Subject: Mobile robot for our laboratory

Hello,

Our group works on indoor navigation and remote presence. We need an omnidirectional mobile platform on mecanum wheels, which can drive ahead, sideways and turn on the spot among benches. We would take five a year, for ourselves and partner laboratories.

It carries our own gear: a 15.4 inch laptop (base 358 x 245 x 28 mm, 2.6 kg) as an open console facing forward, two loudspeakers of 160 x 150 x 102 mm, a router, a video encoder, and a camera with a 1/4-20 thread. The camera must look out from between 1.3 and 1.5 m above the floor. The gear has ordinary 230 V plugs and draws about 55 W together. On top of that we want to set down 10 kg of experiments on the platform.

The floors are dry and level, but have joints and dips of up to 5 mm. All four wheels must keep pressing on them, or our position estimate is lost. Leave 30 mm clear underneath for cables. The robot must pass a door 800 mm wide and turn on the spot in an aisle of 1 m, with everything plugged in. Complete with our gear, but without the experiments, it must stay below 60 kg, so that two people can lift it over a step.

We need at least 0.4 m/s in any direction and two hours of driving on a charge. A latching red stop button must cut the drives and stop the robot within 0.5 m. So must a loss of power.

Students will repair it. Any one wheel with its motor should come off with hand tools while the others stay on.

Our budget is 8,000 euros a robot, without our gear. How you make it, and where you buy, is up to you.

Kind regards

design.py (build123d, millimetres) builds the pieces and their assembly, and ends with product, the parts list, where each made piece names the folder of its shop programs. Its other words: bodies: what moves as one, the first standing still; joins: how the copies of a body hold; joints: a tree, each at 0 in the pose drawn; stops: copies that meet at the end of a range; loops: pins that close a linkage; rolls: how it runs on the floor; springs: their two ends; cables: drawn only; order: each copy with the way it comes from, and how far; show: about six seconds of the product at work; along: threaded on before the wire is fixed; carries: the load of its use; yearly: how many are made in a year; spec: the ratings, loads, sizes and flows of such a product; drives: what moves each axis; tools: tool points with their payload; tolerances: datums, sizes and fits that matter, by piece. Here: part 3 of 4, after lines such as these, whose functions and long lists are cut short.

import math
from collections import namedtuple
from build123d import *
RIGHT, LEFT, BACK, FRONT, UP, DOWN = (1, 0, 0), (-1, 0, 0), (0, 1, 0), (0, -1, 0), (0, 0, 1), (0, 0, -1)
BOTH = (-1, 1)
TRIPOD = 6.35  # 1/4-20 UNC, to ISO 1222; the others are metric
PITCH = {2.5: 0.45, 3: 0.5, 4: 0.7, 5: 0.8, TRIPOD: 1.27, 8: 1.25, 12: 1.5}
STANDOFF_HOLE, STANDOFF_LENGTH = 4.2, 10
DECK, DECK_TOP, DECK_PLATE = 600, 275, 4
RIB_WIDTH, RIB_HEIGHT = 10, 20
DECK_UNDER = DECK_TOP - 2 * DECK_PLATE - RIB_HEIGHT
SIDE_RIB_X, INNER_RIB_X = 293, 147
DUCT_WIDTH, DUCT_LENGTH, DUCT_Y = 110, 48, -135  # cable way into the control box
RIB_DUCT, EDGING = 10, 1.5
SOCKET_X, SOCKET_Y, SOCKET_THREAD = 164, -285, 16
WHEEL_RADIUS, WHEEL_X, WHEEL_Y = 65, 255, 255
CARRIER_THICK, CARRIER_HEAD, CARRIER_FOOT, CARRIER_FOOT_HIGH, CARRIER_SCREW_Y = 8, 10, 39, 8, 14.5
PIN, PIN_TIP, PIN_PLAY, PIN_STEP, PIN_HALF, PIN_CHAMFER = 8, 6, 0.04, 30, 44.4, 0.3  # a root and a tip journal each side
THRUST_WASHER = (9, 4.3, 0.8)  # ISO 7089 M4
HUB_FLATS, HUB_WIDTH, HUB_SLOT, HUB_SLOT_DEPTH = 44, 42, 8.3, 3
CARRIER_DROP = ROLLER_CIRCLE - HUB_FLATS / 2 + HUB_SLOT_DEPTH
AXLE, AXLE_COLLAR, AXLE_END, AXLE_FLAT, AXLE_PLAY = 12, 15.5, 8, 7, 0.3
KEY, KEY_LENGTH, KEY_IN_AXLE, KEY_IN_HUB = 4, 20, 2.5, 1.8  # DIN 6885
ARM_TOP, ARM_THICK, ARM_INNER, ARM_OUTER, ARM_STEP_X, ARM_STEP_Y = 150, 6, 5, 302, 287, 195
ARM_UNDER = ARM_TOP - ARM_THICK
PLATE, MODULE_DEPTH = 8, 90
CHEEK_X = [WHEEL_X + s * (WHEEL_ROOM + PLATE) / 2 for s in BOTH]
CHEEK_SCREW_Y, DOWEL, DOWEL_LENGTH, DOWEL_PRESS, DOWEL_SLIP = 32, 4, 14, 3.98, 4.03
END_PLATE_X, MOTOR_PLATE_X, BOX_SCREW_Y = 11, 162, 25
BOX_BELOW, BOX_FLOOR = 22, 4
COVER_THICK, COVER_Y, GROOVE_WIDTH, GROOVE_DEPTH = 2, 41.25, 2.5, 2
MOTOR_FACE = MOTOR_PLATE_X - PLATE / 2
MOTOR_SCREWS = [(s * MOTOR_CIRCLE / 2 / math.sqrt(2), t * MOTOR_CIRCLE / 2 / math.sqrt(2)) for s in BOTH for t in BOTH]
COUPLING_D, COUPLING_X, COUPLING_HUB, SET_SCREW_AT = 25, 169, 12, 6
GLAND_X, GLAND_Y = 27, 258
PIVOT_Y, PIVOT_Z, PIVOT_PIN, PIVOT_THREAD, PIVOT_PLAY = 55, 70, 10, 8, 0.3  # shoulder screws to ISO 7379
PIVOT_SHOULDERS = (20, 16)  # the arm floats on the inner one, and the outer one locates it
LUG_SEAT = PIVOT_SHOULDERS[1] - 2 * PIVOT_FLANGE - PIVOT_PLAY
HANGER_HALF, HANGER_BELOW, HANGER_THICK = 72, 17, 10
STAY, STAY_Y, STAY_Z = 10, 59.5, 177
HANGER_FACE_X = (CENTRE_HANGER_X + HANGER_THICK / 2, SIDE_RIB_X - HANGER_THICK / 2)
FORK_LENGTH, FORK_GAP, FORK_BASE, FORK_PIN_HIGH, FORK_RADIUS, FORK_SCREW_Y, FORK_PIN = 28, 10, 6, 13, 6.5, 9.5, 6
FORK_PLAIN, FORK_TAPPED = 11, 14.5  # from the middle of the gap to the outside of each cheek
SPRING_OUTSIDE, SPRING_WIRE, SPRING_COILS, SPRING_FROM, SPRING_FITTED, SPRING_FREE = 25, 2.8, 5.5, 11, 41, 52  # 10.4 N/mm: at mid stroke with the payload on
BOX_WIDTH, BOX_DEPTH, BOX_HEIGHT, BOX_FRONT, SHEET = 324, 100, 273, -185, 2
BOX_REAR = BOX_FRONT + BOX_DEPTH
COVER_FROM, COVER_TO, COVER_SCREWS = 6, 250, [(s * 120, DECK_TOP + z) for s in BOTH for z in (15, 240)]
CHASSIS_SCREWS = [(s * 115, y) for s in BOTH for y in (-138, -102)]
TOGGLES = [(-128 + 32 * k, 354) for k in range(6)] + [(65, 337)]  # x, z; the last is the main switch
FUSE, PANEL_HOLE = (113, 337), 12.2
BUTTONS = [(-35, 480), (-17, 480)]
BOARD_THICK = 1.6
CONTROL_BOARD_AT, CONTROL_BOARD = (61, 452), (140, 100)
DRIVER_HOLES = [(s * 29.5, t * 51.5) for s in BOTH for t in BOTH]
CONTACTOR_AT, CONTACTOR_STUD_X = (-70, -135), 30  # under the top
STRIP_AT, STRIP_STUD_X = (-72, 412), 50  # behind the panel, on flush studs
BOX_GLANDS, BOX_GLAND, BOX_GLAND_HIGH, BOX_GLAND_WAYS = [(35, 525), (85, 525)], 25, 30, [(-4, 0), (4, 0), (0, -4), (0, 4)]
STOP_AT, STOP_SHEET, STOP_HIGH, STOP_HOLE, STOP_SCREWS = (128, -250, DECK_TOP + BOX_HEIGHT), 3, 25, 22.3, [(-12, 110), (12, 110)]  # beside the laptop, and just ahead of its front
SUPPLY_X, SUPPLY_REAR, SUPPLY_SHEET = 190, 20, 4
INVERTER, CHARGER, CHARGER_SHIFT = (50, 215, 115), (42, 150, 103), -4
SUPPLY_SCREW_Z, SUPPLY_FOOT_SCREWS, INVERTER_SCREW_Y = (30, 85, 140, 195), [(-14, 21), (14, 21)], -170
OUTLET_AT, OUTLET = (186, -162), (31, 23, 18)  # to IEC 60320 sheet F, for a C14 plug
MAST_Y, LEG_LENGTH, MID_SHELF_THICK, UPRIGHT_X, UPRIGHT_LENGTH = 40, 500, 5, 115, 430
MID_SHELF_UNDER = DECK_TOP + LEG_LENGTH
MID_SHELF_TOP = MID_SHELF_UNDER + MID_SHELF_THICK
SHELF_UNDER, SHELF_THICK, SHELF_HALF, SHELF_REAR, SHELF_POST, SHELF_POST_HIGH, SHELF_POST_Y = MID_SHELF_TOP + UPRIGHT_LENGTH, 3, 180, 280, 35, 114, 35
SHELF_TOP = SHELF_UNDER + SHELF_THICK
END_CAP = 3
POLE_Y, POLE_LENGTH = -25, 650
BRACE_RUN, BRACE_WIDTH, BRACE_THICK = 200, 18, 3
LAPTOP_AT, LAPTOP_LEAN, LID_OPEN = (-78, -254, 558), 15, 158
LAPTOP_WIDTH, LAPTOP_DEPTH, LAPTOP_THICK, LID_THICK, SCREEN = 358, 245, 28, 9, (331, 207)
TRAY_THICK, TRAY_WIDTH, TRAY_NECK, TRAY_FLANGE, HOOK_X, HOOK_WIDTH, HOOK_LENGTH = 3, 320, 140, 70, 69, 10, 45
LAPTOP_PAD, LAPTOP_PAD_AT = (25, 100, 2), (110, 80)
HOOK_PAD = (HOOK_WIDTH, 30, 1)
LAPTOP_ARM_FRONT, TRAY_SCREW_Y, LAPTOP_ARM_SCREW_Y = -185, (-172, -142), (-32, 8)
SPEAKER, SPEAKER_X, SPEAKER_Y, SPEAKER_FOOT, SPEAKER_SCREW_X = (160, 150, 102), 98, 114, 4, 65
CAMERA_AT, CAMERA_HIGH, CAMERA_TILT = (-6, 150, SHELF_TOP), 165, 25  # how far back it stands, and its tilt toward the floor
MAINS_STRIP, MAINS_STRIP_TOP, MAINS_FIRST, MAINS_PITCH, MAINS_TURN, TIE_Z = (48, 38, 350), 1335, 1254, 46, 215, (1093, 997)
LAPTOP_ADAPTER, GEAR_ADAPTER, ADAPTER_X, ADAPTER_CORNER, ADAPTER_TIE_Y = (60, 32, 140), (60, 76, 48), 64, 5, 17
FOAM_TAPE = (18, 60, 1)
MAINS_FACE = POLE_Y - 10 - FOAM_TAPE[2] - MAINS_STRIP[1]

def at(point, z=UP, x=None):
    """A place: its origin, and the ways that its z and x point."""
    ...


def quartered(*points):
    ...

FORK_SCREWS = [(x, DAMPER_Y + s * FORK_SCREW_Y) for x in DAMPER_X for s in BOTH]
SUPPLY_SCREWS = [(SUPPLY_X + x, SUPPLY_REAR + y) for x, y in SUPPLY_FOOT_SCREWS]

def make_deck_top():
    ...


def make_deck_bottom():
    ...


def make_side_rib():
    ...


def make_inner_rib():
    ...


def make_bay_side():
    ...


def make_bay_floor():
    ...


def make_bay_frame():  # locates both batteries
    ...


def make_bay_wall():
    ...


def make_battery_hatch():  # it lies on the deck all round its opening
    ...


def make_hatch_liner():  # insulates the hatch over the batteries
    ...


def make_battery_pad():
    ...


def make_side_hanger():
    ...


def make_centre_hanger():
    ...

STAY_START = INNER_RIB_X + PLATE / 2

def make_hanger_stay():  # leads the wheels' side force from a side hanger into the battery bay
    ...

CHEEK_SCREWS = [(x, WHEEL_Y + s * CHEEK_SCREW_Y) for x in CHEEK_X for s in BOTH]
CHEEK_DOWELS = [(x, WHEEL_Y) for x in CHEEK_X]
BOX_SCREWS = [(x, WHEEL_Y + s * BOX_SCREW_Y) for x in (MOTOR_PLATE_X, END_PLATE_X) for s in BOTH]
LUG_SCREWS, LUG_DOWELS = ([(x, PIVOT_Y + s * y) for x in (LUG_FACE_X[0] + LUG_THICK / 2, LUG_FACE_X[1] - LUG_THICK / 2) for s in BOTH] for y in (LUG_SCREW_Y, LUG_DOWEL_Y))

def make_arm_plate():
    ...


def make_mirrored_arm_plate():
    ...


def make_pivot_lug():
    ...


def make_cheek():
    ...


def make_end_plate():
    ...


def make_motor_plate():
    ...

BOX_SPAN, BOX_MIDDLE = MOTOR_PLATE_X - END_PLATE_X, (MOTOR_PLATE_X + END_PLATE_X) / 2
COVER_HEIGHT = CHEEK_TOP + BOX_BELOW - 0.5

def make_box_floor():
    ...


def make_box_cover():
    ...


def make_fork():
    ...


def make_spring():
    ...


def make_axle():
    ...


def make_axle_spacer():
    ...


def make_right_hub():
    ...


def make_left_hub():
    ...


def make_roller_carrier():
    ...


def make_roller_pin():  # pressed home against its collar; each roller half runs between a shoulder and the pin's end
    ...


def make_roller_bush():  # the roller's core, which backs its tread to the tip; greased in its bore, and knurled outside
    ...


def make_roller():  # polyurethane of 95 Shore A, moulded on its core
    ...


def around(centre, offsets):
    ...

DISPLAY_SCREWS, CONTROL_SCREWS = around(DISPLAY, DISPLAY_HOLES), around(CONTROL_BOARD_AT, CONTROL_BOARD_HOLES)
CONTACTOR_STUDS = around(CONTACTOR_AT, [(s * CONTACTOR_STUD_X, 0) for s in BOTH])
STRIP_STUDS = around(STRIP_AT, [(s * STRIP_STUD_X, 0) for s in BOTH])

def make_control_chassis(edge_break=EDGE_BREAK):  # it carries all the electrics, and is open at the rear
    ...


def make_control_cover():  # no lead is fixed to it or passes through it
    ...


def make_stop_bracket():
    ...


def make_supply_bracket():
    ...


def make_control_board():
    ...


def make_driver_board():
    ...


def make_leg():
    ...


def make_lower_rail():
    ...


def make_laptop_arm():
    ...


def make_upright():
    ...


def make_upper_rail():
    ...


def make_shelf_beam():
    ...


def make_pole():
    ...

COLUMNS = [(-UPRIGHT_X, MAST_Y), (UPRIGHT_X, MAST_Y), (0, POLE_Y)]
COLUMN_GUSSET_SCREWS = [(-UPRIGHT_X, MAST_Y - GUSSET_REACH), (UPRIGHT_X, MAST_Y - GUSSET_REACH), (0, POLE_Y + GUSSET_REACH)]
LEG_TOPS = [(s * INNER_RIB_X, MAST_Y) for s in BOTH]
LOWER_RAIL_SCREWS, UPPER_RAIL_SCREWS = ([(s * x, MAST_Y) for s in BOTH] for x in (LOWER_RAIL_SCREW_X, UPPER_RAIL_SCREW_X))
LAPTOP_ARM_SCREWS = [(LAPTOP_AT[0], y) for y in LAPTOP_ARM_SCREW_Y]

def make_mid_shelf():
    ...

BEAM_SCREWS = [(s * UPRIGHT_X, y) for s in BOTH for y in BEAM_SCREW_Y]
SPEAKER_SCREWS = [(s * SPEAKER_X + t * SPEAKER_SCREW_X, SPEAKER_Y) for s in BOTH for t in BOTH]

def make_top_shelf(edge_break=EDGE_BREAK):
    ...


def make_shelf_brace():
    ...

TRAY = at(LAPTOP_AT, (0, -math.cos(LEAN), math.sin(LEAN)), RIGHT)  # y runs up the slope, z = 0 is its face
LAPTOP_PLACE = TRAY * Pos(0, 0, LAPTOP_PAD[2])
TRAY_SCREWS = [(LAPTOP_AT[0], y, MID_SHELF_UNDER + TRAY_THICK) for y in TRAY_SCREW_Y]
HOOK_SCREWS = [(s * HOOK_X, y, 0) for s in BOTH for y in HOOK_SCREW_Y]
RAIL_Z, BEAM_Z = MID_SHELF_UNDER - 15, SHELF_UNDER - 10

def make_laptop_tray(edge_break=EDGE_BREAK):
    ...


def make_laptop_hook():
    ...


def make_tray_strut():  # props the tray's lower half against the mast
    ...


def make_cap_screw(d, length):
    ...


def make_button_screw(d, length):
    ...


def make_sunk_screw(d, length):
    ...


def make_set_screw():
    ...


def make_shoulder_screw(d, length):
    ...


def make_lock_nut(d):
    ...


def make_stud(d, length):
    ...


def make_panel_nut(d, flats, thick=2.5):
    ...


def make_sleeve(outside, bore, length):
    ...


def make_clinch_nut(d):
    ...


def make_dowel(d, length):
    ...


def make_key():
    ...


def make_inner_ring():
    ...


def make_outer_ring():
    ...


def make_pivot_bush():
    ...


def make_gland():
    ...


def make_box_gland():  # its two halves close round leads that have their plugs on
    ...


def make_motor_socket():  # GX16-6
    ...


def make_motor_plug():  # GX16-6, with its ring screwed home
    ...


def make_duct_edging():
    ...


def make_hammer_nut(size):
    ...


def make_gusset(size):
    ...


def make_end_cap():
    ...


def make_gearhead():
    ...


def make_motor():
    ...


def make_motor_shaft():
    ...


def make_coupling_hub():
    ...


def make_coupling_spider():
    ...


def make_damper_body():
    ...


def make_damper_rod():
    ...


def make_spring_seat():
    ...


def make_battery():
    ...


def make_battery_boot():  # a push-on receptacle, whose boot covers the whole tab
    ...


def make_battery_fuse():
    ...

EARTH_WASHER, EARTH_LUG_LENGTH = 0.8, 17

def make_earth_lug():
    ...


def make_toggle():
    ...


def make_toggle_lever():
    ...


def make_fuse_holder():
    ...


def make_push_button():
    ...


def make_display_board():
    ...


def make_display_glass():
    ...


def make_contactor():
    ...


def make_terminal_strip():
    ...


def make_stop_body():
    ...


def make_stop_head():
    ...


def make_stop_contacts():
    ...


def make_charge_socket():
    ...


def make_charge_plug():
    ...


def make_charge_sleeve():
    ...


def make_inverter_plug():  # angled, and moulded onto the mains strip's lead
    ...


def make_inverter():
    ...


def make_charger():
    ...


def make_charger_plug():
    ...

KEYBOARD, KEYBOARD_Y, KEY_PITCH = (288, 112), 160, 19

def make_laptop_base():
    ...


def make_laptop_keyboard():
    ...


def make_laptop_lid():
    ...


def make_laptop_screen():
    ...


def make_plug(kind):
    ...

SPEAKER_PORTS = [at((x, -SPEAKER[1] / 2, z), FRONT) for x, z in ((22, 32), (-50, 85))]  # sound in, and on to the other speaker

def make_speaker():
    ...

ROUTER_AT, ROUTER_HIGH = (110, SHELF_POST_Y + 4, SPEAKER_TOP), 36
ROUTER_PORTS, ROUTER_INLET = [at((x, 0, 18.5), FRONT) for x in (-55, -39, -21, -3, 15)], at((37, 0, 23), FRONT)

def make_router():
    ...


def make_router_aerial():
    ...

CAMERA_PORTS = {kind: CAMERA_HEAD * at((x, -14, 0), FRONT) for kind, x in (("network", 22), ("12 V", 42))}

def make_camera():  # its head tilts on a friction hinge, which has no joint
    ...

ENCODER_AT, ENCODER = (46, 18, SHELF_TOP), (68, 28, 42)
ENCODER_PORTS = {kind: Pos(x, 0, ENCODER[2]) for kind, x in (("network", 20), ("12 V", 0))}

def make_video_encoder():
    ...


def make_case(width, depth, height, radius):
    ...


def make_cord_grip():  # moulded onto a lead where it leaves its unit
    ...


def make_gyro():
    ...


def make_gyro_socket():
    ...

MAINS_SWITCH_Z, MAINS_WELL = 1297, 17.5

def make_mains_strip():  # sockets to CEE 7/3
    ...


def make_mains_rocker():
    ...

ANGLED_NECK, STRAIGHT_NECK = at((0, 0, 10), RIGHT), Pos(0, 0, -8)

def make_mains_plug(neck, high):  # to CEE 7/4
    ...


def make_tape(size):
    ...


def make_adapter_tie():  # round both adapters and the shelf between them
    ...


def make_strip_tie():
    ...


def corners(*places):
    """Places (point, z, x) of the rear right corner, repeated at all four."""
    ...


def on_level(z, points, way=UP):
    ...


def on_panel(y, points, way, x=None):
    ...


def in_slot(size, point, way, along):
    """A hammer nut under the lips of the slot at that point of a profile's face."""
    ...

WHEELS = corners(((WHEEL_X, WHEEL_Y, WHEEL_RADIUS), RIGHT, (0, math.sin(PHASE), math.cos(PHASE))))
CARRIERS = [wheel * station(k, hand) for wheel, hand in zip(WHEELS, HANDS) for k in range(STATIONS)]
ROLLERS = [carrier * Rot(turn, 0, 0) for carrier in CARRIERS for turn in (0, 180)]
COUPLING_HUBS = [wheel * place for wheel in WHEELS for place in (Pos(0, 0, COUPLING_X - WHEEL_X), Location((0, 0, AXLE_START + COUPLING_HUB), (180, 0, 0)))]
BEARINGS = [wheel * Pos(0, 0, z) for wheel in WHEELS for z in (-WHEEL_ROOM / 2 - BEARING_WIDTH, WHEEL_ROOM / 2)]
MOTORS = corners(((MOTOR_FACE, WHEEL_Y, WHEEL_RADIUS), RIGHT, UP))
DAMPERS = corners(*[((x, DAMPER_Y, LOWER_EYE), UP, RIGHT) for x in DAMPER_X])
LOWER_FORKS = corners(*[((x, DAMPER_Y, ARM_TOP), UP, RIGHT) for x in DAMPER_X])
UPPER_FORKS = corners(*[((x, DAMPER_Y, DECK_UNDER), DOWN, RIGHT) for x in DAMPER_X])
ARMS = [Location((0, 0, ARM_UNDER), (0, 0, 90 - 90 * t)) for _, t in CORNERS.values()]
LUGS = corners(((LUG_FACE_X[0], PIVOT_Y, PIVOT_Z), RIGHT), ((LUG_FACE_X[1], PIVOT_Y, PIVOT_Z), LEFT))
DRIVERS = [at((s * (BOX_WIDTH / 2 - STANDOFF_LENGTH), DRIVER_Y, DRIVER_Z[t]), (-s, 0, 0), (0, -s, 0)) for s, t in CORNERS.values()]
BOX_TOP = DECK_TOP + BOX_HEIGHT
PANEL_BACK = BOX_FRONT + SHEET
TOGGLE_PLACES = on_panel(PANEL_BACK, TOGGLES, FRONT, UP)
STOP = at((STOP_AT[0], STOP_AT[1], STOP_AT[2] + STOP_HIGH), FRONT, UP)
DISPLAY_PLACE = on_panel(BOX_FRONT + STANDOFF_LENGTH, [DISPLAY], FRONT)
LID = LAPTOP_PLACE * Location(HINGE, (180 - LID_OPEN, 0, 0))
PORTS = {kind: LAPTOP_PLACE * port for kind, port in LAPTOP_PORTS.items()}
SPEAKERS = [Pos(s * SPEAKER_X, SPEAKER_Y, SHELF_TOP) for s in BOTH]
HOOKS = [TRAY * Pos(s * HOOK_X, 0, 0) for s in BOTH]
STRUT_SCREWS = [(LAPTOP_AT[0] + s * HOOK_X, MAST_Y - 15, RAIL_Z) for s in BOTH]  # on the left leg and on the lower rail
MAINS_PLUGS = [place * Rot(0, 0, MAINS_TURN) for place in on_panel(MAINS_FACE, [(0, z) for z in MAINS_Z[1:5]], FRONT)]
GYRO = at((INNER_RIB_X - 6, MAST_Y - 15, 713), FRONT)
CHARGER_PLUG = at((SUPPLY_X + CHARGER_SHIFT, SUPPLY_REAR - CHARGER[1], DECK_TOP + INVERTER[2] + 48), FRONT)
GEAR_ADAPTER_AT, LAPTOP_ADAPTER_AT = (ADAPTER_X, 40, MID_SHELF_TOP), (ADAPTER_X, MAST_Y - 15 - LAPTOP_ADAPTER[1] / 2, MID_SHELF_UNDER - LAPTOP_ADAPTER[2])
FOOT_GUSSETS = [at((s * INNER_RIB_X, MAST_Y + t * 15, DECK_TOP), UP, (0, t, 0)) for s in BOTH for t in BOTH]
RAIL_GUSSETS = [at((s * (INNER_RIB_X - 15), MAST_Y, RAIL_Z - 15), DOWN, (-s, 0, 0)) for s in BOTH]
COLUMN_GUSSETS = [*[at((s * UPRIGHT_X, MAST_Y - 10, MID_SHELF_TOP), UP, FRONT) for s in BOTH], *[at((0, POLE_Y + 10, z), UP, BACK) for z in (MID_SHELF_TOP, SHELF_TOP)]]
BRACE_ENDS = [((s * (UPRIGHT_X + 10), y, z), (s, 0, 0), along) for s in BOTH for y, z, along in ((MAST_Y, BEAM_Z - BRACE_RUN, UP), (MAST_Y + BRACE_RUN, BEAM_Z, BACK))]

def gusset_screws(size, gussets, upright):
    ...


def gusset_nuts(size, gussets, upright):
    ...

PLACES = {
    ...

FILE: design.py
    "Inner pivot screw": corners(((HANGER_FACE_X[0], PIVOT_Y, PIVOT_Z), RIGHT)),
    "Side hanger": [at((s * (SIDE_RIB_X + HANGER_THICK / 2), 0, PIVOT_Z), (-s, 0, 0)) for s in BOTH],
    "Outer pivot screw": corners(((HANGER_FACE_X[1], PIVOT_Y, PIVOT_Z), LEFT)),
    "Hanger stay": [at((s * STAY_START, t * STAY_Y, STAY_Z), (s, 0, 0)) for s in BOTH for t in BOTH],
    "Stay screw": [at((s * x, t * STAY_Y, STAY_Z), (s * way, 0, 0)) for x, way in ((STAY_START - PLATE, -1), (SIDE_RIB_X + HANGER_THICK / 2, 1)) for s in BOTH for t in BOTH],
    "Upper fork": UPPER_FORKS,
    "Upper fork screw": on_level(DECK_UNDER + DECK_PLATE, quartered(*FORK_SCREWS)),
    "Upper damper pin": [fork * at((-FORK_GAP / 2, 0, FORK_PIN_HIGH), RIGHT) for fork in UPPER_FORKS],

    "Mirrored arm plate": ARMS[:2],
    "Arm plate": ARMS[2:],
    "Arm screw": on_level(ARM_TOP, quartered(*CHEEK_SCREWS, *BOX_SCREWS)),
    "Cheek dowel": on_level(ARM_TOP, quartered(*CHEEK_DOWELS), DOWN),
    "Pivot lug": LUGS,
    "Lug dowel": on_level(ARM_TOP, quartered(*LUG_DOWELS), DOWN),
    "Pivot bush": [lug * place for lug in LUGS for place in (Rot(180, 0, 0), Pos(0, 0, LUG_SEAT))],
    "Lug screw": on_level(ARM_TOP, quartered(*LUG_SCREWS)),
    "Cheek": corners(((CHEEK_X[0] - PLATE / 2, WHEEL_Y, WHEEL_RADIUS), RIGHT), ((CHEEK_X[1] + PLATE / 2, WHEEL_Y, WHEEL_RADIUS), LEFT)),
    "Bearing outer ring": BEARINGS,
    "Motor plate": corners(((MOTOR_PLATE_X + PLATE / 2, WHEEL_Y, WHEEL_RADIUS), LEFT)),
    "End plate": corners(((END_PLATE_X - PLATE / 2, WHEEL_Y, WHEEL_RADIUS), RIGHT)),
    "Box floor": corners(((BOX_MIDDLE, WHEEL_Y, WHEEL_RADIUS - BOX_BELOW - BOX_FLOOR), UP)),
    "Box floor screw": on_level(WHEEL_RADIUS - BOX_BELOW - BOX_FLOOR, quartered(*BOX_SCREWS), DOWN),
    "Box cover": corners(*[((BOX_MIDDLE, WHEEL_Y + s * COVER_Y - COVER_THICK / 2, WHEEL_RADIUS - BOX_BELOW + COVER_HEIGHT / 2), BACK) for s in BOTH]),
    "Gearhead": MOTORS,
    "Motor": MOTORS,
    "Motor screw": [motor * Pos(x, y, PLATE) for motor in MOTORS for x, y in MOTOR_SCREWS],
    "Cable gland": on_level(ARM_TOP, quartered((GLAND_X, GLAND_Y))),
    "Lower fork": LOWER_FORKS,
    "Lower fork screw": on_level(ARM_UNDER, quartered(*FORK_SCREWS), DOWN),
    "Lower damper pin": [fork * at((-FORK_GAP / 2, 0, FORK_PIN_HIGH), RIGHT) for fork in LOWER_FORKS],
    "Damper body": DAMPERS,
    "Damper rod": DAMPERS,
    "Spring seat": DAMPERS[1::2],
    "Spring": [damper * Pos(0, 0, SPRING_FROM) for damper in DAMPERS[1::2]],

    "Motor shaft": [wheel * Pos(0, 0, MOTOR_FACE - WHEEL_X) for wheel in WHEELS],
    "Coupling hub": COUPLING_HUBS,
    "Coupling spider": [hub * Pos(0, 0, COUPLING_HUB) for hub in COUPLING_HUBS[::2]],
    "Set screw, thread lock": [hub * at((AXLE_FLAT - AXLE_END / 2 + 8, 0, SET_SCREW_AT), RIGHT) for hub in COUPLING_HUBS],
    "Axle": WHEELS,
    "Axle key": [wheel * at((AXLE / 2 - KEY_IN_AXLE, 0, 0), RIGHT) for wheel in WHEELS],
    "Axle spacer": [wheel * Pos(0, 0, HUB_WIDTH / 2) for wheel in WHEELS],
    "Bearing inner ring": BEARINGS,
    "Right hub": WHEELS[:2],
    "Left hub": WHEELS[2:],
    "Roller carrier": CARRIERS,
    "Carrier screw": [carrier * at((CARRIER_FOOT_HIGH - CARRIER_DROP, s * CARRIER_SCREW_Y, 0), RIGHT) for carrier in CARRIERS for s in BOTH],
    "Roller pin": CARRIERS,
    "Roller washer": [roller * Pos(0, 0, PIN_HALF) for roller in ROLLERS],
    "Roller screw, thread lock": [roller * Pos(0, 0, PIN_HALF + THRUST_WASHER[2]) for roller in ROLLERS],
    "Roller bush": ROLLERS,
    "Roller": ROLLERS,

    "Control chassis": [Pos(0, BOX_FRONT, DECK_TOP)],
    "Chassis screw, thread lock": on_level(DECK_TOP + SHEET, CHASSIS_SCREWS),
    "Chassis nut": on_panel(BOX_REAR - SHEET, COVER_SCREWS, FRONT) + on_level(BOX_TOP - SHEET, around(STOP_AT, STOP_SCREWS), DOWN),
    "Driver standoff": [driver * Pos(x, y, -STANDOFF_LENGTH) for driver in DRIVERS for x, y in DRIVER_HOLES],
    "Driver board": DRIVERS,
    "Driver screw": [driver * Pos(x, y, BOARD_THICK) for driver in DRIVERS for x, y in DRIVER_HOLES],
    "Contactor stud": on_level(BOX_TOP, CONTACTOR_STUDS, DOWN),
    "Contactor": on_level(BOX_TOP - SHEET, [CONTACTOR_AT], DOWN),
    "Contactor nut": on_level(BOX_TOP - SHEET - 3, CONTACTOR_STUDS, DOWN),
    "Strip stud": on_panel(BOX_FRONT, STRIP_STUDS, BACK),
    "Terminal strip": on_panel(PANEL_BACK, [STRIP_AT], BACK),
    "Strip nut": on_panel(PANEL_BACK + 8, STRIP_STUDS, BACK),
    "Box gland": on_panel(BOX_REAR, BOX_GLANDS, BACK),
    "Box gland nut": on_panel(BOX_REAR - SHEET, BOX_GLANDS, FRONT),
    "Duct edging": on_level(DECK_TOP + SHEET, [(0, DUCT_Y)]),
    "Control cover": on_panel(BOX_REAR + SHEET, [(0, DECK_TOP)], FRONT),
    "Cover screw, thread lock": on_panel(BOX_REAR + SHEET, COVER_SCREWS, BACK),
    "Control standoff": on_panel(BOX_FRONT, CONTROL_SCREWS, BACK),
    "Control board": on_panel(BOX_FRONT + STANDOFF_LENGTH, [CONTROL_BOARD_AT], BACK, LEFT),
    "Control board screw": on_panel(BOX_FRONT + STANDOFF_LENGTH + BOARD_THICK, CONTROL_SCREWS, BACK),
    "Display standoff": on_panel(BOX_FRONT, DISPLAY_SCREWS, BACK),
    "Display module": DISPLAY_PLACE,
    "Display glass": DISPLAY_PLACE,
    "Display screw": on_panel(BOX_FRONT + STANDOFF_LENGTH + BOARD_THICK, DISPLAY_SCREWS, BACK),
    "Toggle switch": TOGGLE_PLACES,
    "Toggle lever": TOGGLE_PLACES,
    "Fuse holder": on_panel(BOX_FRONT, [FUSE], FRONT),
    "Push button": on_panel(BOX_FRONT, BUTTONS, FRONT),
    "Panel nut": on_panel(BOX_FRONT, TOGGLES, FRONT) + on_panel(PANEL_BACK, [FUSE, *BUTTONS], BACK),
    "Stop bracket": [Pos(STOP_AT)],
    "Stop bracket screw, thread lock": on_level(STOP_AT[2] + STOP_SHEET, around(STOP_AT, STOP_SCREWS)),
    "Emergency stop body": [STOP],
    "Emergency stop head": [STOP],
    "Emergency stop nut": [STOP * Pos(0, 0, -STOP_SHEET - 6)],
    "Emergency stop contacts": [STOP],
    "Supply bracket": [Pos(SUPPLY_X, SUPPLY_REAR, DECK_TOP)],
    "Supply bracket screw, thread lock": on_level(DECK_TOP + SUPPLY_SHEET, SUPPLY_SCREWS),
    "Supply screw, thread lock": on_panel(SUPPLY_REAR + SUPPLY_SHEET, [(SUPPLY_X, DECK_TOP + z) for z in SUPPLY_SCREW_Z], BACK) + on_level(DECK_TOP - DECK_PLATE, [(SUPPLY_X, INVERTER_SCREW_Y)], DOWN),
    "Inverter": [Pos(SUPPLY_X, SUPPLY_REAR, DECK_TOP)],
    "Charger": [Pos(SUPPLY_X + CHARGER_SHIFT, SUPPLY_REAR, DECK_TOP + INVERTER[2])],
    "Charger plug": [CHARGER_PLUG],
    "Charge socket": [Pos(SOCKET_X, SOCKET_Y, DECK_TOP)],
    "Charge socket nut": [at((SOCKET_X, SOCKET_Y, DECK_TOP - DECK_PLATE), DOWN)],
    "Charge plug": [Pos(SOCKET_X, SOCKET_Y, DECK_TOP)],
    "Charge plug sleeve": [Pos(SOCKET_X, SOCKET_Y, DECK_TOP)],

    "Mast leg": on_level(DECK_TOP, LEG_TOPS),
    "Leg screw, thread lock": on_level(MID_SHELF_TOP, LEG_TOPS),
    "Large gusset": FOOT_GUSSETS + RAIL_GUSSETS,
    "Foot screw": gusset_screws(30, FOOT_GUSSETS, False),
    "Large gusset screw": gusset_screws(30, FOOT_GUSSETS + RAIL_GUSSETS, True) + gusset_screws(30, RAIL_GUSSETS, False),
    "Leg nut": gusset_nuts(30, FOOT_GUSSETS + RAIL_GUSSETS, True) + [in_slot(30, STRUT_SCREWS[0], FRONT, UP)],
    "Lower rail": [at((15 - INNER_RIB_X, MAST_Y, RAIL_Z), RIGHT)],
    "Lower rail nut": [in_slot(30, (x, y, MID_SHELF_UNDER), UP, RIGHT) for x, y in LOWER_RAIL_SCREWS] + gusset_nuts(30, RAIL_GUSSETS, False) + [in_slot(30, STRUT_SCREWS[1], FRONT, RIGHT)],
    "Mid shelf": [Pos(0, 0, MID_SHELF_UNDER)],
    "Mid shelf screw": on_level(MID_SHELF_TOP, LOWER_RAIL_SCREWS + LAPTOP_ARM_SCREWS),
    "Laptop arm": [at((LAPTOP_AT[0], LAPTOP_ARM_FRONT, RAIL_Z), BACK)],
    "Laptop arm nut": [in_slot(30, (LAPTOP_AT[0], y, MID_SHELF_UNDER), UP, BACK) for y in TRAY_SCREW_Y + LAPTOP_ARM_SCREW_Y],
    "Upright": on_level(MID_SHELF_TOP, COLUMNS[:2]),
    "Pole": on_level(MID_SHELF_TOP, COLUMNS[2:]),
    "Pole cap": on_level(MID_SHELF_TOP + POLE_LENGTH, COLUMNS[2:]),
    "Column screw": on_level(MID_SHELF_UNDER, COLUMNS, DOWN),
    "Small gusset": COLUMN_GUSSETS,
    "Small gusset screw": gusset_screws(20, COLUMN_GUSSETS, True) + gusset_screws(20, COLUMN_GUSSETS, False),
    "Column nut": gusset_nuts(20, COLUMN_GUSSETS, True),
    "Upper rail": [at((10 - UPRIGHT_X, MAST_Y, BEAM_Z), RIGHT)],
    "Upper rail nut": [in_slot(20, (x, y, SHELF_UNDER), UP, RIGHT) for x, y in UPPER_RAIL_SCREWS],
    "Shelf beam": [at((s * UPRIGHT_X, MAST_Y + 10, BEAM_Z), BACK) for s in BOTH],
    "Shelf beam nut": [in_slot(20, (x, y, SHELF_UNDER), UP, BACK) for x, y in BEAM_SCREWS],
    "Beam cap": [at((s * UPRIGHT_X, SHELF_REAR - END_CAP, BEAM_Z), BACK) for s in BOTH],
    "Shelf nut": on_level(SHELF_UNDER, COLUMN_GUSSET_SCREWS[2:], DOWN),
    "Top shelf": [Pos(0, 0, SHELF_UNDER)],
    "Top shelf screw, thread lock": on_level(SHELF_TOP, UPPER_RAIL_SCREWS + BEAM_SCREWS),
    "Upright screw": on_level(SHELF_TOP, COLUMNS[:2]),
    "Shelf brace": [at((s * (UPRIGHT_X + 10), MAST_Y + BRACE_RUN / 2, BEAM_Z - BRACE_RUN / 2), (s, 0, 0), (0, 1, 1)) for s in BOTH],
    "Brace nut": [in_slot(20, *end) for end in BRACE_ENDS],
    "Brace screw, thread lock": [at(point, way) * Pos(0, 0, BRACE_THICK) for point, way, _ in BRACE_ENDS],
    "Laptop tray": [TRAY],
    "Laptop hook": HOOKS,
    "Hook pad": [hook * Pos(0, HOOK_LENGTH - HOOK_PAD[1] / 2, LAPTOP_PAD[2] + LAPTOP_THICK) for hook in HOOKS],
    "Tray strut": HOOKS,
    "Strut screw, thread lock": [at(point, FRONT) * Pos(0, 0, TRAY_THICK) for point in STRUT_SCREWS],
    "Hook screw, thread lock": [TRAY * Pos(point) for point in HOOK_SCREWS],

    "Tray screw, thread lock": [Pos(point) for point in TRAY_SCREWS],

    "Laptop pad": [TRAY * Pos(s * LAPTOP_PAD_AT[0], LAPTOP_PAD_AT[1], 0) for s in BOTH],
    "Laptop base": [LAPTOP_PLACE],
    "Laptop keyboard": [LAPTOP_PLACE * Pos(0, KEYBOARD_Y, LAPTOP_THICK - 4)],
    "Laptop lid": [LID],
    "Laptop screen": [LID],
    "Video plug": [PORTS["video"]],
    "Laptop supply plug": [PORTS["supply"]],
    "USB plug": [PORTS["usb"]],
    "Network plug": [PORTS["network"], Pos(CAMERA_AT) * CAMERA_PORTS["network"], Pos(ENCODER_AT) * ENCODER_PORTS["network"], *[Pos(ROUTER_AT) * port for port in ROUTER_PORTS[1:4]]],
    "Audio plug": [PORTS["audio"], SPEAKERS[0] * SPEAKER_PORTS[0], *[SPEAKERS[1] * port for port in SPEAKER_PORTS]],
    "Gear supply plug": [Pos(CAMERA_AT) * CAMERA_PORTS["12 V"], Pos(ENCODER_AT) * ENCODER_PORTS["12 V"], Pos(ROUTER_AT) * ROUTER_INLET],
    "Speaker": SPEAKERS,
    "Speaker screw, nylon patch": on_level(SHELF_UNDER, SPEAKER_SCREWS, DOWN),
    "Router": [Pos(ROUTER_AT)],
    "Router aerial": [Pos(ROUTER_AT) * Pos(-4, 8, ROUTER_HIGH)],
    "Camera": [Pos(CAMERA_AT)],
    "Camera screw, nylon patch": on_level(SHELF_UNDER, [CAMERA_AT[:2]], DOWN),
    "Video encoder": [Pos(ENCODER_AT)],
    "Video encoder cord grip": [Pos(ENCODER_AT) * Pos(-22, 0, ENCODER[2])],
    "Gear adapter": [Pos(GEAR_ADAPTER_AT)],
    "Laptop adapter": [Pos(LAPTOP_ADAPTER_AT)],
    "Laptop adapter cord grip": on_panel(LAPTOP_ADAPTER_AT[1] - LAPTOP_ADAPTER[1] / 2, [(60, 750)], FRONT),
    "Gear adapter cord grip": on_panel(GEAR_ADAPTER_AT[1] - GEAR_ADAPTER[1] / 2, [(55, 805)], FRONT),
    "Speaker cord grip": on_panel(SPEAKER_Y - SPEAKER[1] / 2, [(-60, 1250), (134, 1268)], FRONT),
    "Mains strip cord grip": on_level(MAINS_STRIP_TOP - MAINS_STRIP[2], [(0, MAINS_FACE + MAINS_STRIP[1] / 2)], DOWN),
    "Inverter plug": on_level(DECK_TOP + INVERTER[2], [OUTLET_AT]),
    "Adapter tie": [at((ADAPTER_X, ADAPTER_TIE_Y, LAPTOP_ADAPTER_AT[2]), FRONT)],
    "Gyro module": [GYRO],
    "Gyro socket": [GYRO],
    "Foam tape": on_panel(POLE_Y - 10, [(0, MAINS_STRIP_TOP - z) for z in (40, MAINS_STRIP[2] - 40)], FRONT),
    "Mains strip": on_panel(MAINS_FACE, [(0, MAINS_STRIP_TOP)], FRONT),
    "Mains rocker": on_panel(MAINS_FACE, [(0, MAINS_SWITCH_Z)], FRONT),
    "Angled mains plug": MAINS_PLUGS[:1],
    "Straight mains plug": MAINS_PLUGS[1:],
    "Strip tie": [Pos(0, POLE_Y, z) for z in TIE_Z],
}


def placed(name, piece):
    return [place * piece for place in PLACES[name]]


if __name__ == "__main__":
    assembly = Compound(children=[
        *placed("Deck top", make_deck_top()),  # Deck top
        *placed("Deck bottom", make_deck_bottom()),  # Deck bottom
        *placed("Side rib", make_side_rib()),  # Side rib
        *placed("Inner rib", make_inner_rib()),  # Inner rib
        *placed("Deck spacer", make_sleeve(8, 4.3, RIB_HEIGHT)),  # Deck spacer
        *placed("Deck screw", make_sunk_screw(4, 35)),  # Deck screw
        *placed("Deck nut", make_lock_nut(4)),  # Deck nut
        *placed("Bay side", make_bay_side()),  # Bay side
        *placed("Bay floor", make_bay_floor()),  # Bay floor
        *placed("Bay frame", make_bay_frame()),  # Bay frame
        *placed("Bay floor screw", make_button_screw(4, 12)),  # Bay floor screw
        *placed("Bay wall", make_bay_wall()),  # Bay wall
        *placed("Wall nut", make_clinch_nut(4)),  # Wall nut
        *placed("Wall screw", make_button_screw(4, 14)),  # Wall screw
        *placed("Motor socket", make_motor_socket()),  # Motor socket
        *placed("Motor socket nut", make_panel_nut(16, 18, 2)),  # Motor socket nut
        *placed("Motor plug", make_motor_plug()),  # Motor plug
        *placed("Battery", make_battery()),  # Battery
        *placed("Battery terminal boot", make_battery_boot()),  # Battery terminal boot
        *placed("Battery pad", make_battery_pad()),  # Battery pad
        *placed("Battery fuse", make_battery_fuse()),  # Battery fuse
        *placed("Battery fuse screw", make_button_screw(4, 8)),  # Battery fuse screw
        *placed("Battery hatch", make_battery_hatch()),  # Battery hatch
        *placed("Hatch liner", make_hatch_liner()),  # Hatch liner
        *placed("Hatch nut", make_clinch_nut(4)),  # Hatch nut
        *placed("Hatch screw", make_sunk_screw(4, 16)),  # Hatch screw
        *placed("Rib bush", make_sleeve(RIB_DUCT + 0.09, 8, RIB_WIDTH)),  # Rib bush
        *placed("Earth lock washer", make_sleeve(8, 4.3, EARTH_WASHER)),  # Earth lock washer
        *placed("Earth lug", make_earth_lug()),  # Earth lug
        *placed("Earth screw", make_button_screw(4, 6)),  # Earth screw
        *placed("Hanger stay", make_hanger_stay()),  # Hanger stay
        *placed("Stay screw", make_button_screw(5, 20)),  # Stay screw
        *placed("Centre hanger", make_centre_hanger()),  # Centre hanger
        *placed("Centre hanger screw", make_cap_screw(4, 20)),  # Centre hanger screw
        *placed("Inner pivot screw", make_shoulder_screw(PIVOT_PIN, PIVOT_SHOULDERS[0])),  # Inner pivot screw
        *placed("Side hanger", make_side_hanger()),  # Side hanger
        *placed("Outer pivot screw", make_shoulder_screw(PIVOT_PIN, PIVOT_SHOULDERS[1])),  # Outer pivot screw
        *placed("Upper fork", make_fork()),  # Upper fork
        *placed("Upper fork screw", make_button_screw(4, 10)),  # Upper fork screw
        *placed("Upper damper pin", make_shoulder_screw(FORK_PIN, FORK_GAP / 2 + FORK_PLAIN)),  # Upper damper pin
        *placed("Mirrored arm plate", make_mirrored_arm_plate()),  # Mirrored arm plate
        *placed("Arm plate", make_arm_plate()),  # Arm plate
        *placed("Arm screw", make_sunk_screw(4, 16)),  # Arm screw
        *placed("Cheek dowel", make_dowel(DOWEL, DOWEL_LENGTH)),  # Cheek dowel
        *placed("Pivot lug", make_pivot_lug()),  # Pivot lug
        *placed("Lug dowel", make_dowel(DOWEL, DOWEL_LENGTH)),  # Lug dowel
        *placed("Pivot bush", make_pivot_bush()),  # Pivot bush
        *placed("Lug screw", make_button_screw(4, 16)),  # Lug screw
        *placed("Cheek", make_cheek()),  # Cheek
        *placed("Bearing outer ring", make_outer_ring()),  # Bearing outer ring
        *placed("Motor plate", make_motor_plate()),  # Motor plate
        *placed("End plate", make_end_plate()),  # End plate
        *placed("Box floor", make_box_floor()),  # Box floor
        *placed("Box floor screw", make_button_screw(4, 12)),  # Box floor screw
        *placed("Box cover", make_box_cover()),  # Box cover
        *placed("Gearhead", make_gearhead()),  # Gearhead
        *placed("Motor", make_motor()),  # Motor
        *placed("Motor screw", make_sunk_screw(4, 14)),  # Motor screw
        *placed("Cable gland", make_gland()),  # Cable gland
        *placed("Lower fork", make_fork()),  # Lower fork
        *placed("Lower fork screw", make_button_screw(4, 12)),  # Lower fork screw
        *placed("Lower damper pin", make_shoulder_screw(FORK_PIN, FORK_GAP / 2 + FORK_PLAIN)),  # Lower damper pin
        *placed("Damper body", make_damper_body()),  # Damper body
        *placed("Damper rod", make_damper_rod()),  # Damper rod
        *placed("Spring seat", make_spring_seat()),  # Spring seat
        *placed("Spring", make_spring()),  # Spring
        *placed("Motor shaft", make_motor_shaft()),  # Motor shaft
        *placed("Coupling hub", make_coupling_hub()),  # Coupling hub
        *placed("Coupling spider", make_coupling_spider()),  # Coupling spider
        *placed("Set screw, thread lock", make_set_screw()),  # Set screw, thread lock
        *placed("Axle", make_axle()),  # Axle
        *placed("Axle key", make_key()),  # Axle key
        *placed("Axle spacer", make_axle_spacer()),  # Axle spacer
        *placed("Bearing inner ring", make_inner_ring()),  # Bearing inner ring
        *placed("Right hub", make_right_hub()),  # Right hub
        *placed("Left hub", make_left_hub()),  # Left hub
        *placed("Roller carrier", make_roller_carrier()),  # Roller carrier
        *placed("Carrier screw", make_cap_screw(4, 16)),  # Carrier screw
        *placed("Roller pin", make_roller_pin()),  # Roller pin
        *placed("Roller washer", make_sleeve(*THRUST_WASHER)),  # Roller washer
        *placed("Roller screw, thread lock", make_button_screw(4, 8)),  # Roller screw, thread lock
        *placed("Roller bush", make_roller_bush()),  # Roller bush
        *placed("Roller", make_roller()),  # Roller
        *placed("Control chassis", make_control_chassis()),  # Control chassis
        *placed("Chassis screw, thread lock", make_button_screw(4, 6)),  # Chassis screw, thread lock
        *placed("Chassis nut", make_clinch_nut(4)),  # Chassis nut
        *placed("Strip stud", make_stud(3, 16)),  # Strip stud
        *placed("Driver standoff", make_sleeve(STANDOFF_HOLE, 3, STANDOFF_LENGTH)),  # Driver standoff
        *placed("Driver board", make_driver_board()),  # Driver board
        *placed("Driver screw", make_button_screw(3, 6)),  # Driver screw
        *placed("Contactor", make_contactor()),  # Contactor
        *placed("Contactor stud", make_stud(4, 12)),  # Contactor stud
        *placed("Contactor nut", make_lock_nut(4)),  # Contactor nut
        *placed("Terminal strip", make_terminal_strip()),  # Terminal strip
        *placed("Strip nut", make_lock_nut(3)),  # Strip nut
        *placed("Box gland", make_box_gland()),  # Box gland
        *placed("Box gland nut", make_panel_nut(BOX_GLAND, 32, 6)),  # Box gland nut
        *placed("Duct edging", make_duct_edging()),  # Duct edging
        *placed("Control cover", make_control_cover()),  # Control cover
        *placed("Cover screw, thread lock", make_button_screw(4, 8)),  # Cover screw, thread lock
        *placed("Control standoff", make_sleeve(STANDOFF_HOLE, 3, STANDOFF_LENGTH)),  # Control standoff
        *placed("Control board", make_control_board()),  # Control board
        *placed("Control board screw", make_button_screw(3, 6)),  # Control board screw
        *placed("Display standoff", make_sleeve(STANDOFF_HOLE, 2.5, STANDOFF_LENGTH)),  # Display standoff
        *placed("Display module", make_display_board()),  # Display module
        *placed("Display glass", make_display_glass()),  # Display glass
        *placed("Display screw", make_cap_screw(2.5, 6)),  # Display screw
        *placed("Toggle switch", make_toggle()),  # Toggle switch
        *placed("Toggle lever", make_toggle_lever()),  # Toggle lever
        *placed("Fuse holder", make_fuse_holder()),  # Fuse holder
        *placed("Push button", make_push_button()),  # Push button
        *placed("Panel nut", make_panel_nut(12, 14)),  # Panel nut
        *placed("Stop bracket", make_stop_bracket()),  # Stop bracket
        *placed("Stop bracket screw, thread lock", make_button_screw(4, 8)),  # Stop bracket screw, thread lock
        *placed("Emergency stop body", make_stop_body()),  # Emergency stop body
        *placed("Emergency stop head", make_stop_head()),  # Emergency stop head
        *placed("Emergency stop nut", make_sleeve(29, 22, 6)),  # Emergency stop nut
        *placed("Emergency stop contacts", make_stop_contacts()),  # Emergency stop contacts
        *placed("Supply bracket", make_supply_bracket()),  # Supply bracket
        *placed("Supply bracket screw, thread lock", make_button_screw(4, 8)),  # Supply bracket screw, thread lock
        *placed("Supply screw, thread lock", make_button_screw(4, 10)),  # Supply screw, thread lock
        *placed("Inverter", make_inverter()),  # Inverter
        *placed("Charger", make_charger()),  # Charger
        *placed("Charger plug", make_charger_plug()),  # Charger plug
        *placed("Charge socket", make_charge_socket()),  # Charge socket
        *placed("Charge socket nut", make_panel_nut(SOCKET_THREAD, 19)),  # Charge socket nut
        *placed("Charge plug", make_charge_plug()),  # Charge plug
        *placed("Charge plug sleeve", make_charge_sleeve()),  # Charge plug sleeve
        *placed("Mast leg", make_leg()),  # Mast leg
        *placed("Leg screw, thread lock", make_button_screw(8, 20)),  # Leg screw, thread lock
        *placed("Large gusset", make_gusset(30)),  # Large gusset
        *placed("Foot screw", make_button_screw(5, 16)),  # Foot screw
        *placed("Large gusset screw", make_button_screw(5, 10)),  # Large gusset screw
        *placed("Leg nut", make_hammer_nut(30)),  # Leg nut
        *placed("Lower rail", make_lower_rail()),  # Lower rail
        *placed("Lower rail nut", make_hammer_nut(30)),  # Lower rail nut
        *placed("Mid shelf", make_mid_shelf()),  # Mid shelf
        *placed("Mid shelf screw", make_button_screw(5, 12)),  # Mid shelf screw
        *placed("Laptop arm", make_laptop_arm()),  # Laptop arm
        *placed("Laptop arm nut", make_hammer_nut(30)),  # Laptop arm nut
        *placed("Upright", make_upright()),  # Upright
        *placed("Pole", make_pole()),  # Pole
        *placed("Pole cap", make_end_cap()),  # Pole cap
        *placed("Column screw", make_sunk_screw(5, 16)),  # Column screw
        *placed("Small gusset", make_gusset(20)),  # Small gusset
        *placed("Small gusset screw", make_button_screw(5, 8)),  # Small gusset screw
        *placed("Column nut", make_hammer_nut(20)),  # Column nut
        *placed("Upper rail", make_upper_rail()),  # Upper rail
        *placed("Upper rail nut", make_hammer_nut(20)),  # Upper rail nut
        *placed("Shelf beam", make_shelf_beam()),  # Shelf beam
        *placed("Shelf beam nut", make_hammer_nut(20)),  # Shelf beam nut
        *placed("Beam cap", make_end_cap()),  # Beam cap
        *placed("Shelf nut", make_clinch_nut(5)),  # Shelf nut
        *placed("Top shelf", make_top_shelf()),  # Top shelf
        *placed("Top shelf screw, thread lock", make_button_screw(5, 8)),  # Top shelf screw, thread lock
        *placed("Upright screw", make_button_screw(5, 16)),  # Upright screw
        *placed("Shelf brace", make_shelf_brace()),  # Shelf brace
        *placed("Brace nut", make_hammer_nut(20)),  # Brace nut
        *placed("Brace screw, thread lock", make_button_screw(5, 8)),  # Brace screw, thread lock
        *placed("Laptop tray", make_laptop_tray()),  # Laptop tray
        *placed("Laptop hook", make_laptop_hook()),  # Laptop hook
        *placed("Hook pad", make_tape(HOOK_PAD)),  # Hook pad
        *placed("Tray strut", make_tray_strut()),  # Tray strut
        *placed("Strut screw, thread lock", make_button_screw(5, 10)),  # Strut screw, thread lock
        *placed("Hook screw, thread lock", make_sunk_screw(3, 10)),  # Hook screw, thread lock
        *placed("Tray screw, thread lock", make_button_screw(5, 10)),  # Tray screw, thread lock
        *placed("Laptop pad", make_tape(LAPTOP_PAD)),  # Laptop pad
        *placed("Laptop base", make_laptop_base()),  # Laptop base
        *placed("Laptop keyboard", make_laptop_keyboard()),  # Laptop keyboard
        *placed("Laptop lid", make_laptop_lid()),  # Laptop lid
        *placed("Laptop screen", make_laptop_screen()),  # Laptop screen
        *placed("Video plug", make_plug("video")),  # Video plug
        *placed("Laptop supply plug", make_plug("supply")),  # Laptop supply plug
        *placed("USB plug", make_plug("usb")),  # USB plug
        *placed("Network plug", make_plug("network")),  # Network plug
        *placed("Audio plug", make_plug("audio")),  # Audio plug
        *placed("Gear supply plug", make_plug("12 V")),  # Gear supply plug
        *placed("Speaker", make_speaker()),  # Speaker
        *placed("Speaker screw, nylon patch", make_button_screw(4, 12)),  # Speaker screw, nylon patch
        *placed("Router", make_router()),  # Router
        *placed("Router aerial", make_router_aerial()),  # Router aerial
        *placed("Camera", make_camera()),  # Camera
        *placed("Camera screw, nylon patch", make_button_screw(TRIPOD, 2 * TRIPOD)),  # Camera screw, nylon patch
        *placed("Video encoder", make_video_encoder()),  # Video encoder
        *placed("Video encoder cord grip", make_cord_grip()),  # Video encoder cord grip
        *placed("Gear adapter", make_case(*GEAR_ADAPTER, ADAPTER_CORNER)),  # Gear adapter
        *placed("Laptop adapter", make_case(*LAPTOP_ADAPTER, ADAPTER_CORNER)),  # Laptop adapter
        *placed("Adapter tie", make_adapter_tie()),  # Adapter tie
        *placed("Laptop adapter cord grip", make_cord_grip()),  # Laptop adapter cord grip
        *placed("Gear adapter cord grip", make_cord_grip()),  # Gear adapter cord grip
        *placed("Speaker cord grip", make_cord_grip()),  # Speaker cord grip
        *placed("Mains strip cord grip", make_cord_grip()),  # Mains strip cord grip
        *placed("Inverter plug", make_inverter_plug()),  # Inverter plug
        *placed("Gyro module", make_gyro()),  # Gyro module
        *placed("Gyro socket", make_gyro_socket()),  # Gyro socket
        *placed("Foam tape", make_tape(FOAM_TAPE)),  # Foam tape
        *placed("Mains strip", make_mains_strip()),  # Mains strip
        *placed("Mains rocker", make_mains_rocker()),  # Mains rocker
        *placed("Angled mains plug", make_mains_plug(ANGLED_NECK, 20)),  # Angled mains plug
        *placed("Straight mains plug", make_mains_plug(STRAIGHT_NECK, 10)),  # Straight mains plug
        *placed("Strip tie", make_strip_tie()),  # Strip tie
    ])


# ---------------------------------------------------------------- pieces

PLATE_ALLOY, SHEET_ALLOY, PROFILE_ALLOY = "aluminium 6061-T6", "aluminium 5052-H32", "aluminium 6063-T6"


def made(folder, material=PLATE_ALLOY, finish="aluminium", **more):
    return {"folder": folder, "material": material, "finish": finish, **more}


def unit(name, material, finish, grams, *threads, **more):
    return {"bought": name, "material": material, "finish": finish, "grams": grams, **({"threads": list(threads)} if threads else {}), **more}


def thread(d, start, end, male=False, pitch=None):
    return {"male": male, "d": d, "pitch": pitch or PITCH[d], "from": start, "to": end}


def standard(name, *pieces, finish=None):
    return {piece: {"bought": name, **({"finish": finish} if finish else {})} for piece in pieces}


GEAR_MOTOR = "planetary gear motor 42 mm, 24 V, 110 rpm, 2.7 N m, 51:1, encoder, side socket"
COUPLING = "jaw coupling 25 x 36, bores 8, 9 N m"
DAMPER = "oil damper 71 mm between eyes, 22 mm stroke, with spring collar"
LAPTOP = "laptop computer 15.4 inch, 19 V 65 W"
TOGGLE = "toggle switch M12, on-off, SPST, 20 A 30 V DC"
STOP_BUTTON = "mushroom emergency stop switch, latching, M22, two NC contacts 3 A"
LCD = "character LCD module 1602, 16 x 2, 80 x 36, 5 V"
MAINS = "mains strip, six sockets with switch, 230 V 10 A, lead with an IEC C14 plug"
ROUTER = "wireless router 12 V 6 W"
CHARGE_PLUG = "round keyed plug with bend guard, two poles, 7 A"
GYRO_UNIT = "three-axis rate gyro module 5 V, I2C"  # its board stands upright, so the yaw rate comes from an axis in the board's plane
STAINLESS = "stainless steel"

PIECES = {
    **{name: made(name.lower().replace(" ", "_")) for name in (
        "Deck top", "Deck bottom", "Side rib", "Inner rib", "Bay side", "Bay floor", "Bay frame", "Battery hatch", "Centre hanger", "Side hanger", "Hanger stay",
        "Arm plate", "Mirrored arm plate", "Pivot lug", "Cheek", "Motor plate", "End plate", "Box floor", "Axle spacer", "Right hub", "Left hub", "Mid shelf", "Shelf brace")},
    **{name: made(name.lower().replace(" ", "_"), SHEET_ALLOY) for name in ("Bay wall", "Box cover", "Control chassis", "Control cover", "Supply bracket", "Top shelf")},
    **{name: made(name.lower().replace(" ", "_"), PROFILE_ALLOY, "anodised aluminium") for name in ("Mast leg", "Lower rail", "Laptop arm", "Upright", "Upper rail", "Shelf beam", "Pole")},
    "Upper fork": made("fork"),
    "Lower fork": made("fork"),
    "Stop bracket": made("stop_bracket", "mild steel S235", "black paint"),
    "Laptop tray": made("laptop_tray", SHEET_ALLOY, "black paint"),
    "Laptop hook": made("laptop_hook", "mild steel S235", "black paint"),
    "Tray strut": made("tray_strut", "mild steel S235", "black paint"),
    "Hatch liner": made("hatch_liner", "PC", "clear"),
    "Battery pad": made("battery_pad", "foam", "black rubber"),  # EPDM sponge
    "Spring": made("spring", "spring steel", "#d8501c paint"),
    "Axle": made("axle", "steel C45", "blackened steel"),
    "Roller carrier": made("roller_carrier", "structural steel S355", "blackened steel"),
    "Roller pin": made("roller_pin", "alloy steel 42CrMo4", "steel"),
    "Roller bush": made("roller_bush", "phosphor bronze", "bronze"),
    "Roller": made("roller", "TPU", "white plastic"),
    "Control board": made("control_board", "FR4", "green"),
    "Driver board": made("driver_board", "FR4", "green"),

    # The screws of wheels, arms, forks and stays all go in with medium thread lock.
    **standard("ISO10642 M3x10", "Hook screw, thread lock", finish=STAINLESS),
    **standard("ISO10642 M4x35", "Deck screw", finish=STAINLESS),
    **standard("ISO10642 M4x16", "Arm screw", "Hatch screw", finish=STAINLESS),
    **standard("ISO10642 M4x14", "Motor screw", finish=STAINLESS),
    **standard("ISO10642 M5x16", "Column screw", finish=STAINLESS),
    **standard("ISO4762 M4x20", "Centre hanger screw", finish=STAINLESS),
    **standard("ISO4762 M4x16", "Carrier screw"),
    **standard("ISO4762 M2.5x6", "Display screw", finish=STAINLESS),
    **standard("ISO7380 M3x6", "Driver screw", "Control board screw", finish=STAINLESS),
    **standard("ISO7380 M4x6", "Chassis screw, thread lock", "Earth screw", finish=STAINLESS),
    **standard("ISO7380 M4x8", "Battery fuse screw", "Roller screw, thread lock", "Cover screw, thread lock", "Stop bracket screw, thread lock", "Supply bracket screw, thread lock", finish=STAINLESS),
    **standard("ISO7380 M4x10", "Upper fork screw", "Supply screw, thread lock", finish=STAINLESS),
    **standard("ISO7380 M4x12", "Bay floor screw", "Box floor screw", "Lower fork screw", "Speaker screw, nylon patch", finish=STAINLESS),
    **standard("ISO7380 M4x14", "Wall screw", finish=STAINLESS),
    **standard("ISO7380 M4x16", "Lug screw", finish=STAINLESS),
    **standard("ISO7380 M5x8", "Small gusset screw", "Top shelf screw, thread lock", "Brace screw, thread lock", finish=STAINLESS),
    **standard("ISO7380 M5x10", "Large gusset screw", "Tray screw, thread lock", "Strut screw, thread lock", finish=STAINLESS),
    **standard("ISO7380 M5x12", "Mid shelf screw", finish=STAINLESS),
    **standard("ISO7380 M5x16", "Foot screw", "Upright screw", finish=STAINLESS),
    **standard("ISO7380 M5x20", "Stay screw", finish=STAINLESS),
    **standard("ISO7380 M8x20", "Leg screw, thread lock", finish=STAINLESS),
    **standard("ISO4026 M4x8", "Set screw, thread lock"),
    **standard("ISO10511 M4", "Deck nut", "Contactor nut"),
    **standard("ISO10511 M3", "Strip nut"),
    **standard("ISO7089 M4", "Roller washer"),
    **standard("ISO2338 4x14", "Cheek dowel", "Lug dowel"),
    **standard("CLINCH M5", "Shelf nut"),
    **standard("CLINCH M4", "Chassis nut", "Hatch nut", "Wall nut"),
    **standard("STUD M3x16", "Strip stud"),
    **standard("STUD M4x12", "Contactor stud"),
    **standard("STANDOFF M3x10", "Driver standoff", "Control standoff"),
    **standard("STANDOFF M2.5x10", "Display standoff"),
    **standard("BEARING 6901", "Bearing inner ring", "Bearing outer ring"),
    **standard("GLAND M12", "Cable gland", finish="white plastic"),

    **{name: unit("shoulder screw 6 x 16, M5, ISO 7379, 12.9, with locking patch", "alloy steel 12.9", "steel", 7.3, thread(5, [0, 0, -2.4], [0, 0, -9.5], True)) for name in ("Upper damper pin", "Lower damper pin")},
    **{name: unit(f"shoulder screw 10 x {length}, M8, ISO 7379, 12.9, with locking patch", "alloy steel 12.9", "blackened steel", grams, thread(8, [0, 0, -2.8], [0, 0, -13], True))
       for name, length, grams in zip(("Inner pivot screw", "Outer pivot screw"), PIVOT_SHOULDERS, (26.6, 24.1))},
    **{name: unit("hammer nut for profile 30, slot 8, M5, steel", "mild steel", "zinc steel", 3.6, thread(5, [0, 0, 1.6], [0, 0, -4.2])) for name in ("Leg nut", "Lower rail nut", "Laptop arm nut")},
    **{name: unit("hammer nut for profile 20, slot 6, M5, steel", "mild steel", "zinc steel", 1, thread(5, [0, 0, 1.3], [0, 0, -3.1])) for name in ("Column nut", "Upper rail nut", "Shelf beam nut", "Brace nut")},
    "Large gusset": unit("corner bracket for profile 30, die-cast", "aluminium A380", "aluminium", 20),
    "Small gusset": unit("corner bracket for profile 20, die-cast", "aluminium A380", "aluminium", 7),
    **{name: unit("end cap for profile 20", "PA6", "black plastic", 1.5) for name in ("Pole cap", "Beam cap")},
    "Deck spacer": unit("aluminium round spacer M4 x 20, plain, outside 8", "aluminium", "aluminium", 1.9),
    "Axle key": unit("parallel key DIN6885 A 4 x 4 x 20, steel C45", "steel C45", "bright steel", 2.4),
    "Pivot bush": unit("flanged plain bush 10 x 12 x 7, flange 18, plastic", "filled pa6 with solid lubricant", "dark grey plastic", 0.56),
    "Motor socket": unit("GX aviation connector, 16 mm panel socket, 6 pins, 125 V, 5 A", "zinc alloy", "nickel plated", 11.5, thread(16, [0, 0, 0], [0, 0, 11.5], True, 1)),
    "Motor socket nut": unit("panel nut M16 x 1, thin", "brass", "nickel plated", 1.4, thread(16, [0, 0, 0], [0, 0, 2], pitch=1)),
    "Motor plug": unit("GX aviation plug GX16-6, 6 contacts, 7 mm cable, 200 V, 5 A", "zinc alloy", "nickel plated", 23, thread(16, [0, 0, 5.5], [0, 0, 11.5], pitch=1)),
    "Box gland": unit("split cable gland M25 x 1.5 with a slit insert for four cables", "PA6", "black plastic", 18, thread(BOX_GLAND, [0, 0, 0], [0, 0, -9], True, 1.5)),
    "Box gland nut": unit("gland lock nut M25 x 1.5", "PA6", "black plastic", 3, thread(BOX_GLAND, [0, 0, 0], [0, 0, 6], pitch=1.5)),
    "Rib bush": unit("nylon cable bush 8 x 10 x 10", "pa66", "black plastic", 0.3),
    "Duct edging": unit("self-adhesive edge protection strip, cut to length", "PVC", "black plastic", 6),
    "Earth lock washer": unit("serrated lock washer DIN 6798 A 4.3", "spring steel", "zinc steel", 0.2),
    "Earth lug": unit("crimp ring terminal M4, 1.5 mm2", "copper", "nickel plated", 0.8),
    "Laptop pad": unit("self-adhesive felt pad 25 x 100 x 2", "felt", "black felt", 1.5),
    "Hook pad": unit("self-adhesive felt pad 10 x 30 x 1", "felt", "black felt", 0.1),
    "Foam tape": unit("double-sided acrylic foam tape 18 x 60 x 1", "foam", "grey rubber", 0.8),
    **{name: unit("black nylon cable tie, 4.8 wide", "pa66", "black plastic", 3) for name in ("Strip tie", "Adapter tie")},
    "Gearhead": unit(GEAR_MOTOR, "steel and zinc", "steel", 350, *[thread(4, [x, y, 0], [x, y, -8]) for x, y in MOTOR_SCREWS]),
    "Motor": unit(GEAR_MOTOR, "zinc steel", "grey zinc steel", 352),
    "Motor shaft": unit(GEAR_MOTOR, "steel C45", "steel", 12),
    "Coupling hub": unit(COUPLING, "aluminium", "aluminium", 17, thread(4, [COUPLING_D / 2, 0, SET_SCREW_AT], [AXLE_END / 2, 0, SET_SCREW_AT])),
    "Coupling spider": unit(COUPLING, "polyurethane", "black plastic", 4),
    "Damper body": unit(DAMPER, "aluminium", "#5b93bd paint", 28),
    "Damper rod": unit(DAMPER, "steel", "chrome", 14),
    "Spring seat": unit("slotted spring cup 25 x 10 for a 4 mm damper rod", "acetal (POM)", "#d8501c plastic", 3),
    "Battery": unit("lithium iron phosphate battery 12.8 V 18 Ah, with protection circuit 30 A and thermistor", "ABS", "dark grey plastic", 2200),
    "Battery terminal boot": unit("push-on receptacle 6.3 for 4 mm2, in an insulating boot", "PVC", "black plastic", 2.5),
    "Battery fuse": unit("blade fuse 30 A in a covered holder", "PA6", "black plastic", 12),
    "Contactor": unit("contactor, 24 V coil with diode, contacts 40 A", "PA6", "black plastic", 70),
    "Terminal strip": unit("terminal strip, 12 poles, 4 mm2, 32 A, bridged in three groups", "PA6", "white plastic", 48),
    "Display module": unit(LCD, "glass-filled epoxy board", "green", 18),
    "Display glass": unit(LCD, "glass", "#8ff0ee plastic", 15),
    "Toggle switch": unit(TOGGLE, "brass", "nickel plated", 20, thread(12, [0, 0, 0.5], [0, 0, 12], True, 1)),
    "Toggle lever": unit(TOGGLE, "brass", "chrome", 5.5),
    "Fuse holder": unit("panel fuse holder M12 with fuse 20 A", "PBT", "black plastic", 10, thread(12, [0, 0, 0], [0, 0, -12], True, 1)),
    "Push button": unit("stainless push button M12, 2 A", "stainless steel", STAINLESS, 7, thread(12, [0, 0, 0], [0, 0, -12], True, 1)),
    "Panel nut": unit("panel nut M12 x 1", "brass", "nickel plated", 1.2, thread(12, [0, 0, 0], [0, 0, 2.5], pitch=1)),
    "Emergency stop body": unit(STOP_BUTTON, "pa6", "black plastic", 14, thread(22, [0, 0, -13], [0, 0, -0.5], True, 1.5)),
    "Emergency stop head": unit(STOP_BUTTON, "pa6", "red plastic", 9),
    "Emergency stop nut": unit(STOP_BUTTON, "pa6", "grey plastic", 4, thread(22, [0, 0, 0], [0, 0, 6], pitch=1.5)),
    "Emergency stop contacts": unit(STOP_BUTTON, "pa6", "light grey plastic", 28),
    "Inverter": unit("sine inverter 24 V to 230 V, 300 W, with fuse, earth leakage trip, binding posts and IEC outlet", "aluminium", "aluminium", 1200,
                     *[thread(4, [0, 0, z], [0, -8, z]) for z in SUPPLY_SCREW_Z[:2]], thread(4, [0, INVERTER_SCREW_Y - SUPPLY_REAR, 0], [0, INVERTER_SCREW_Y - SUPPLY_REAR, 8])),
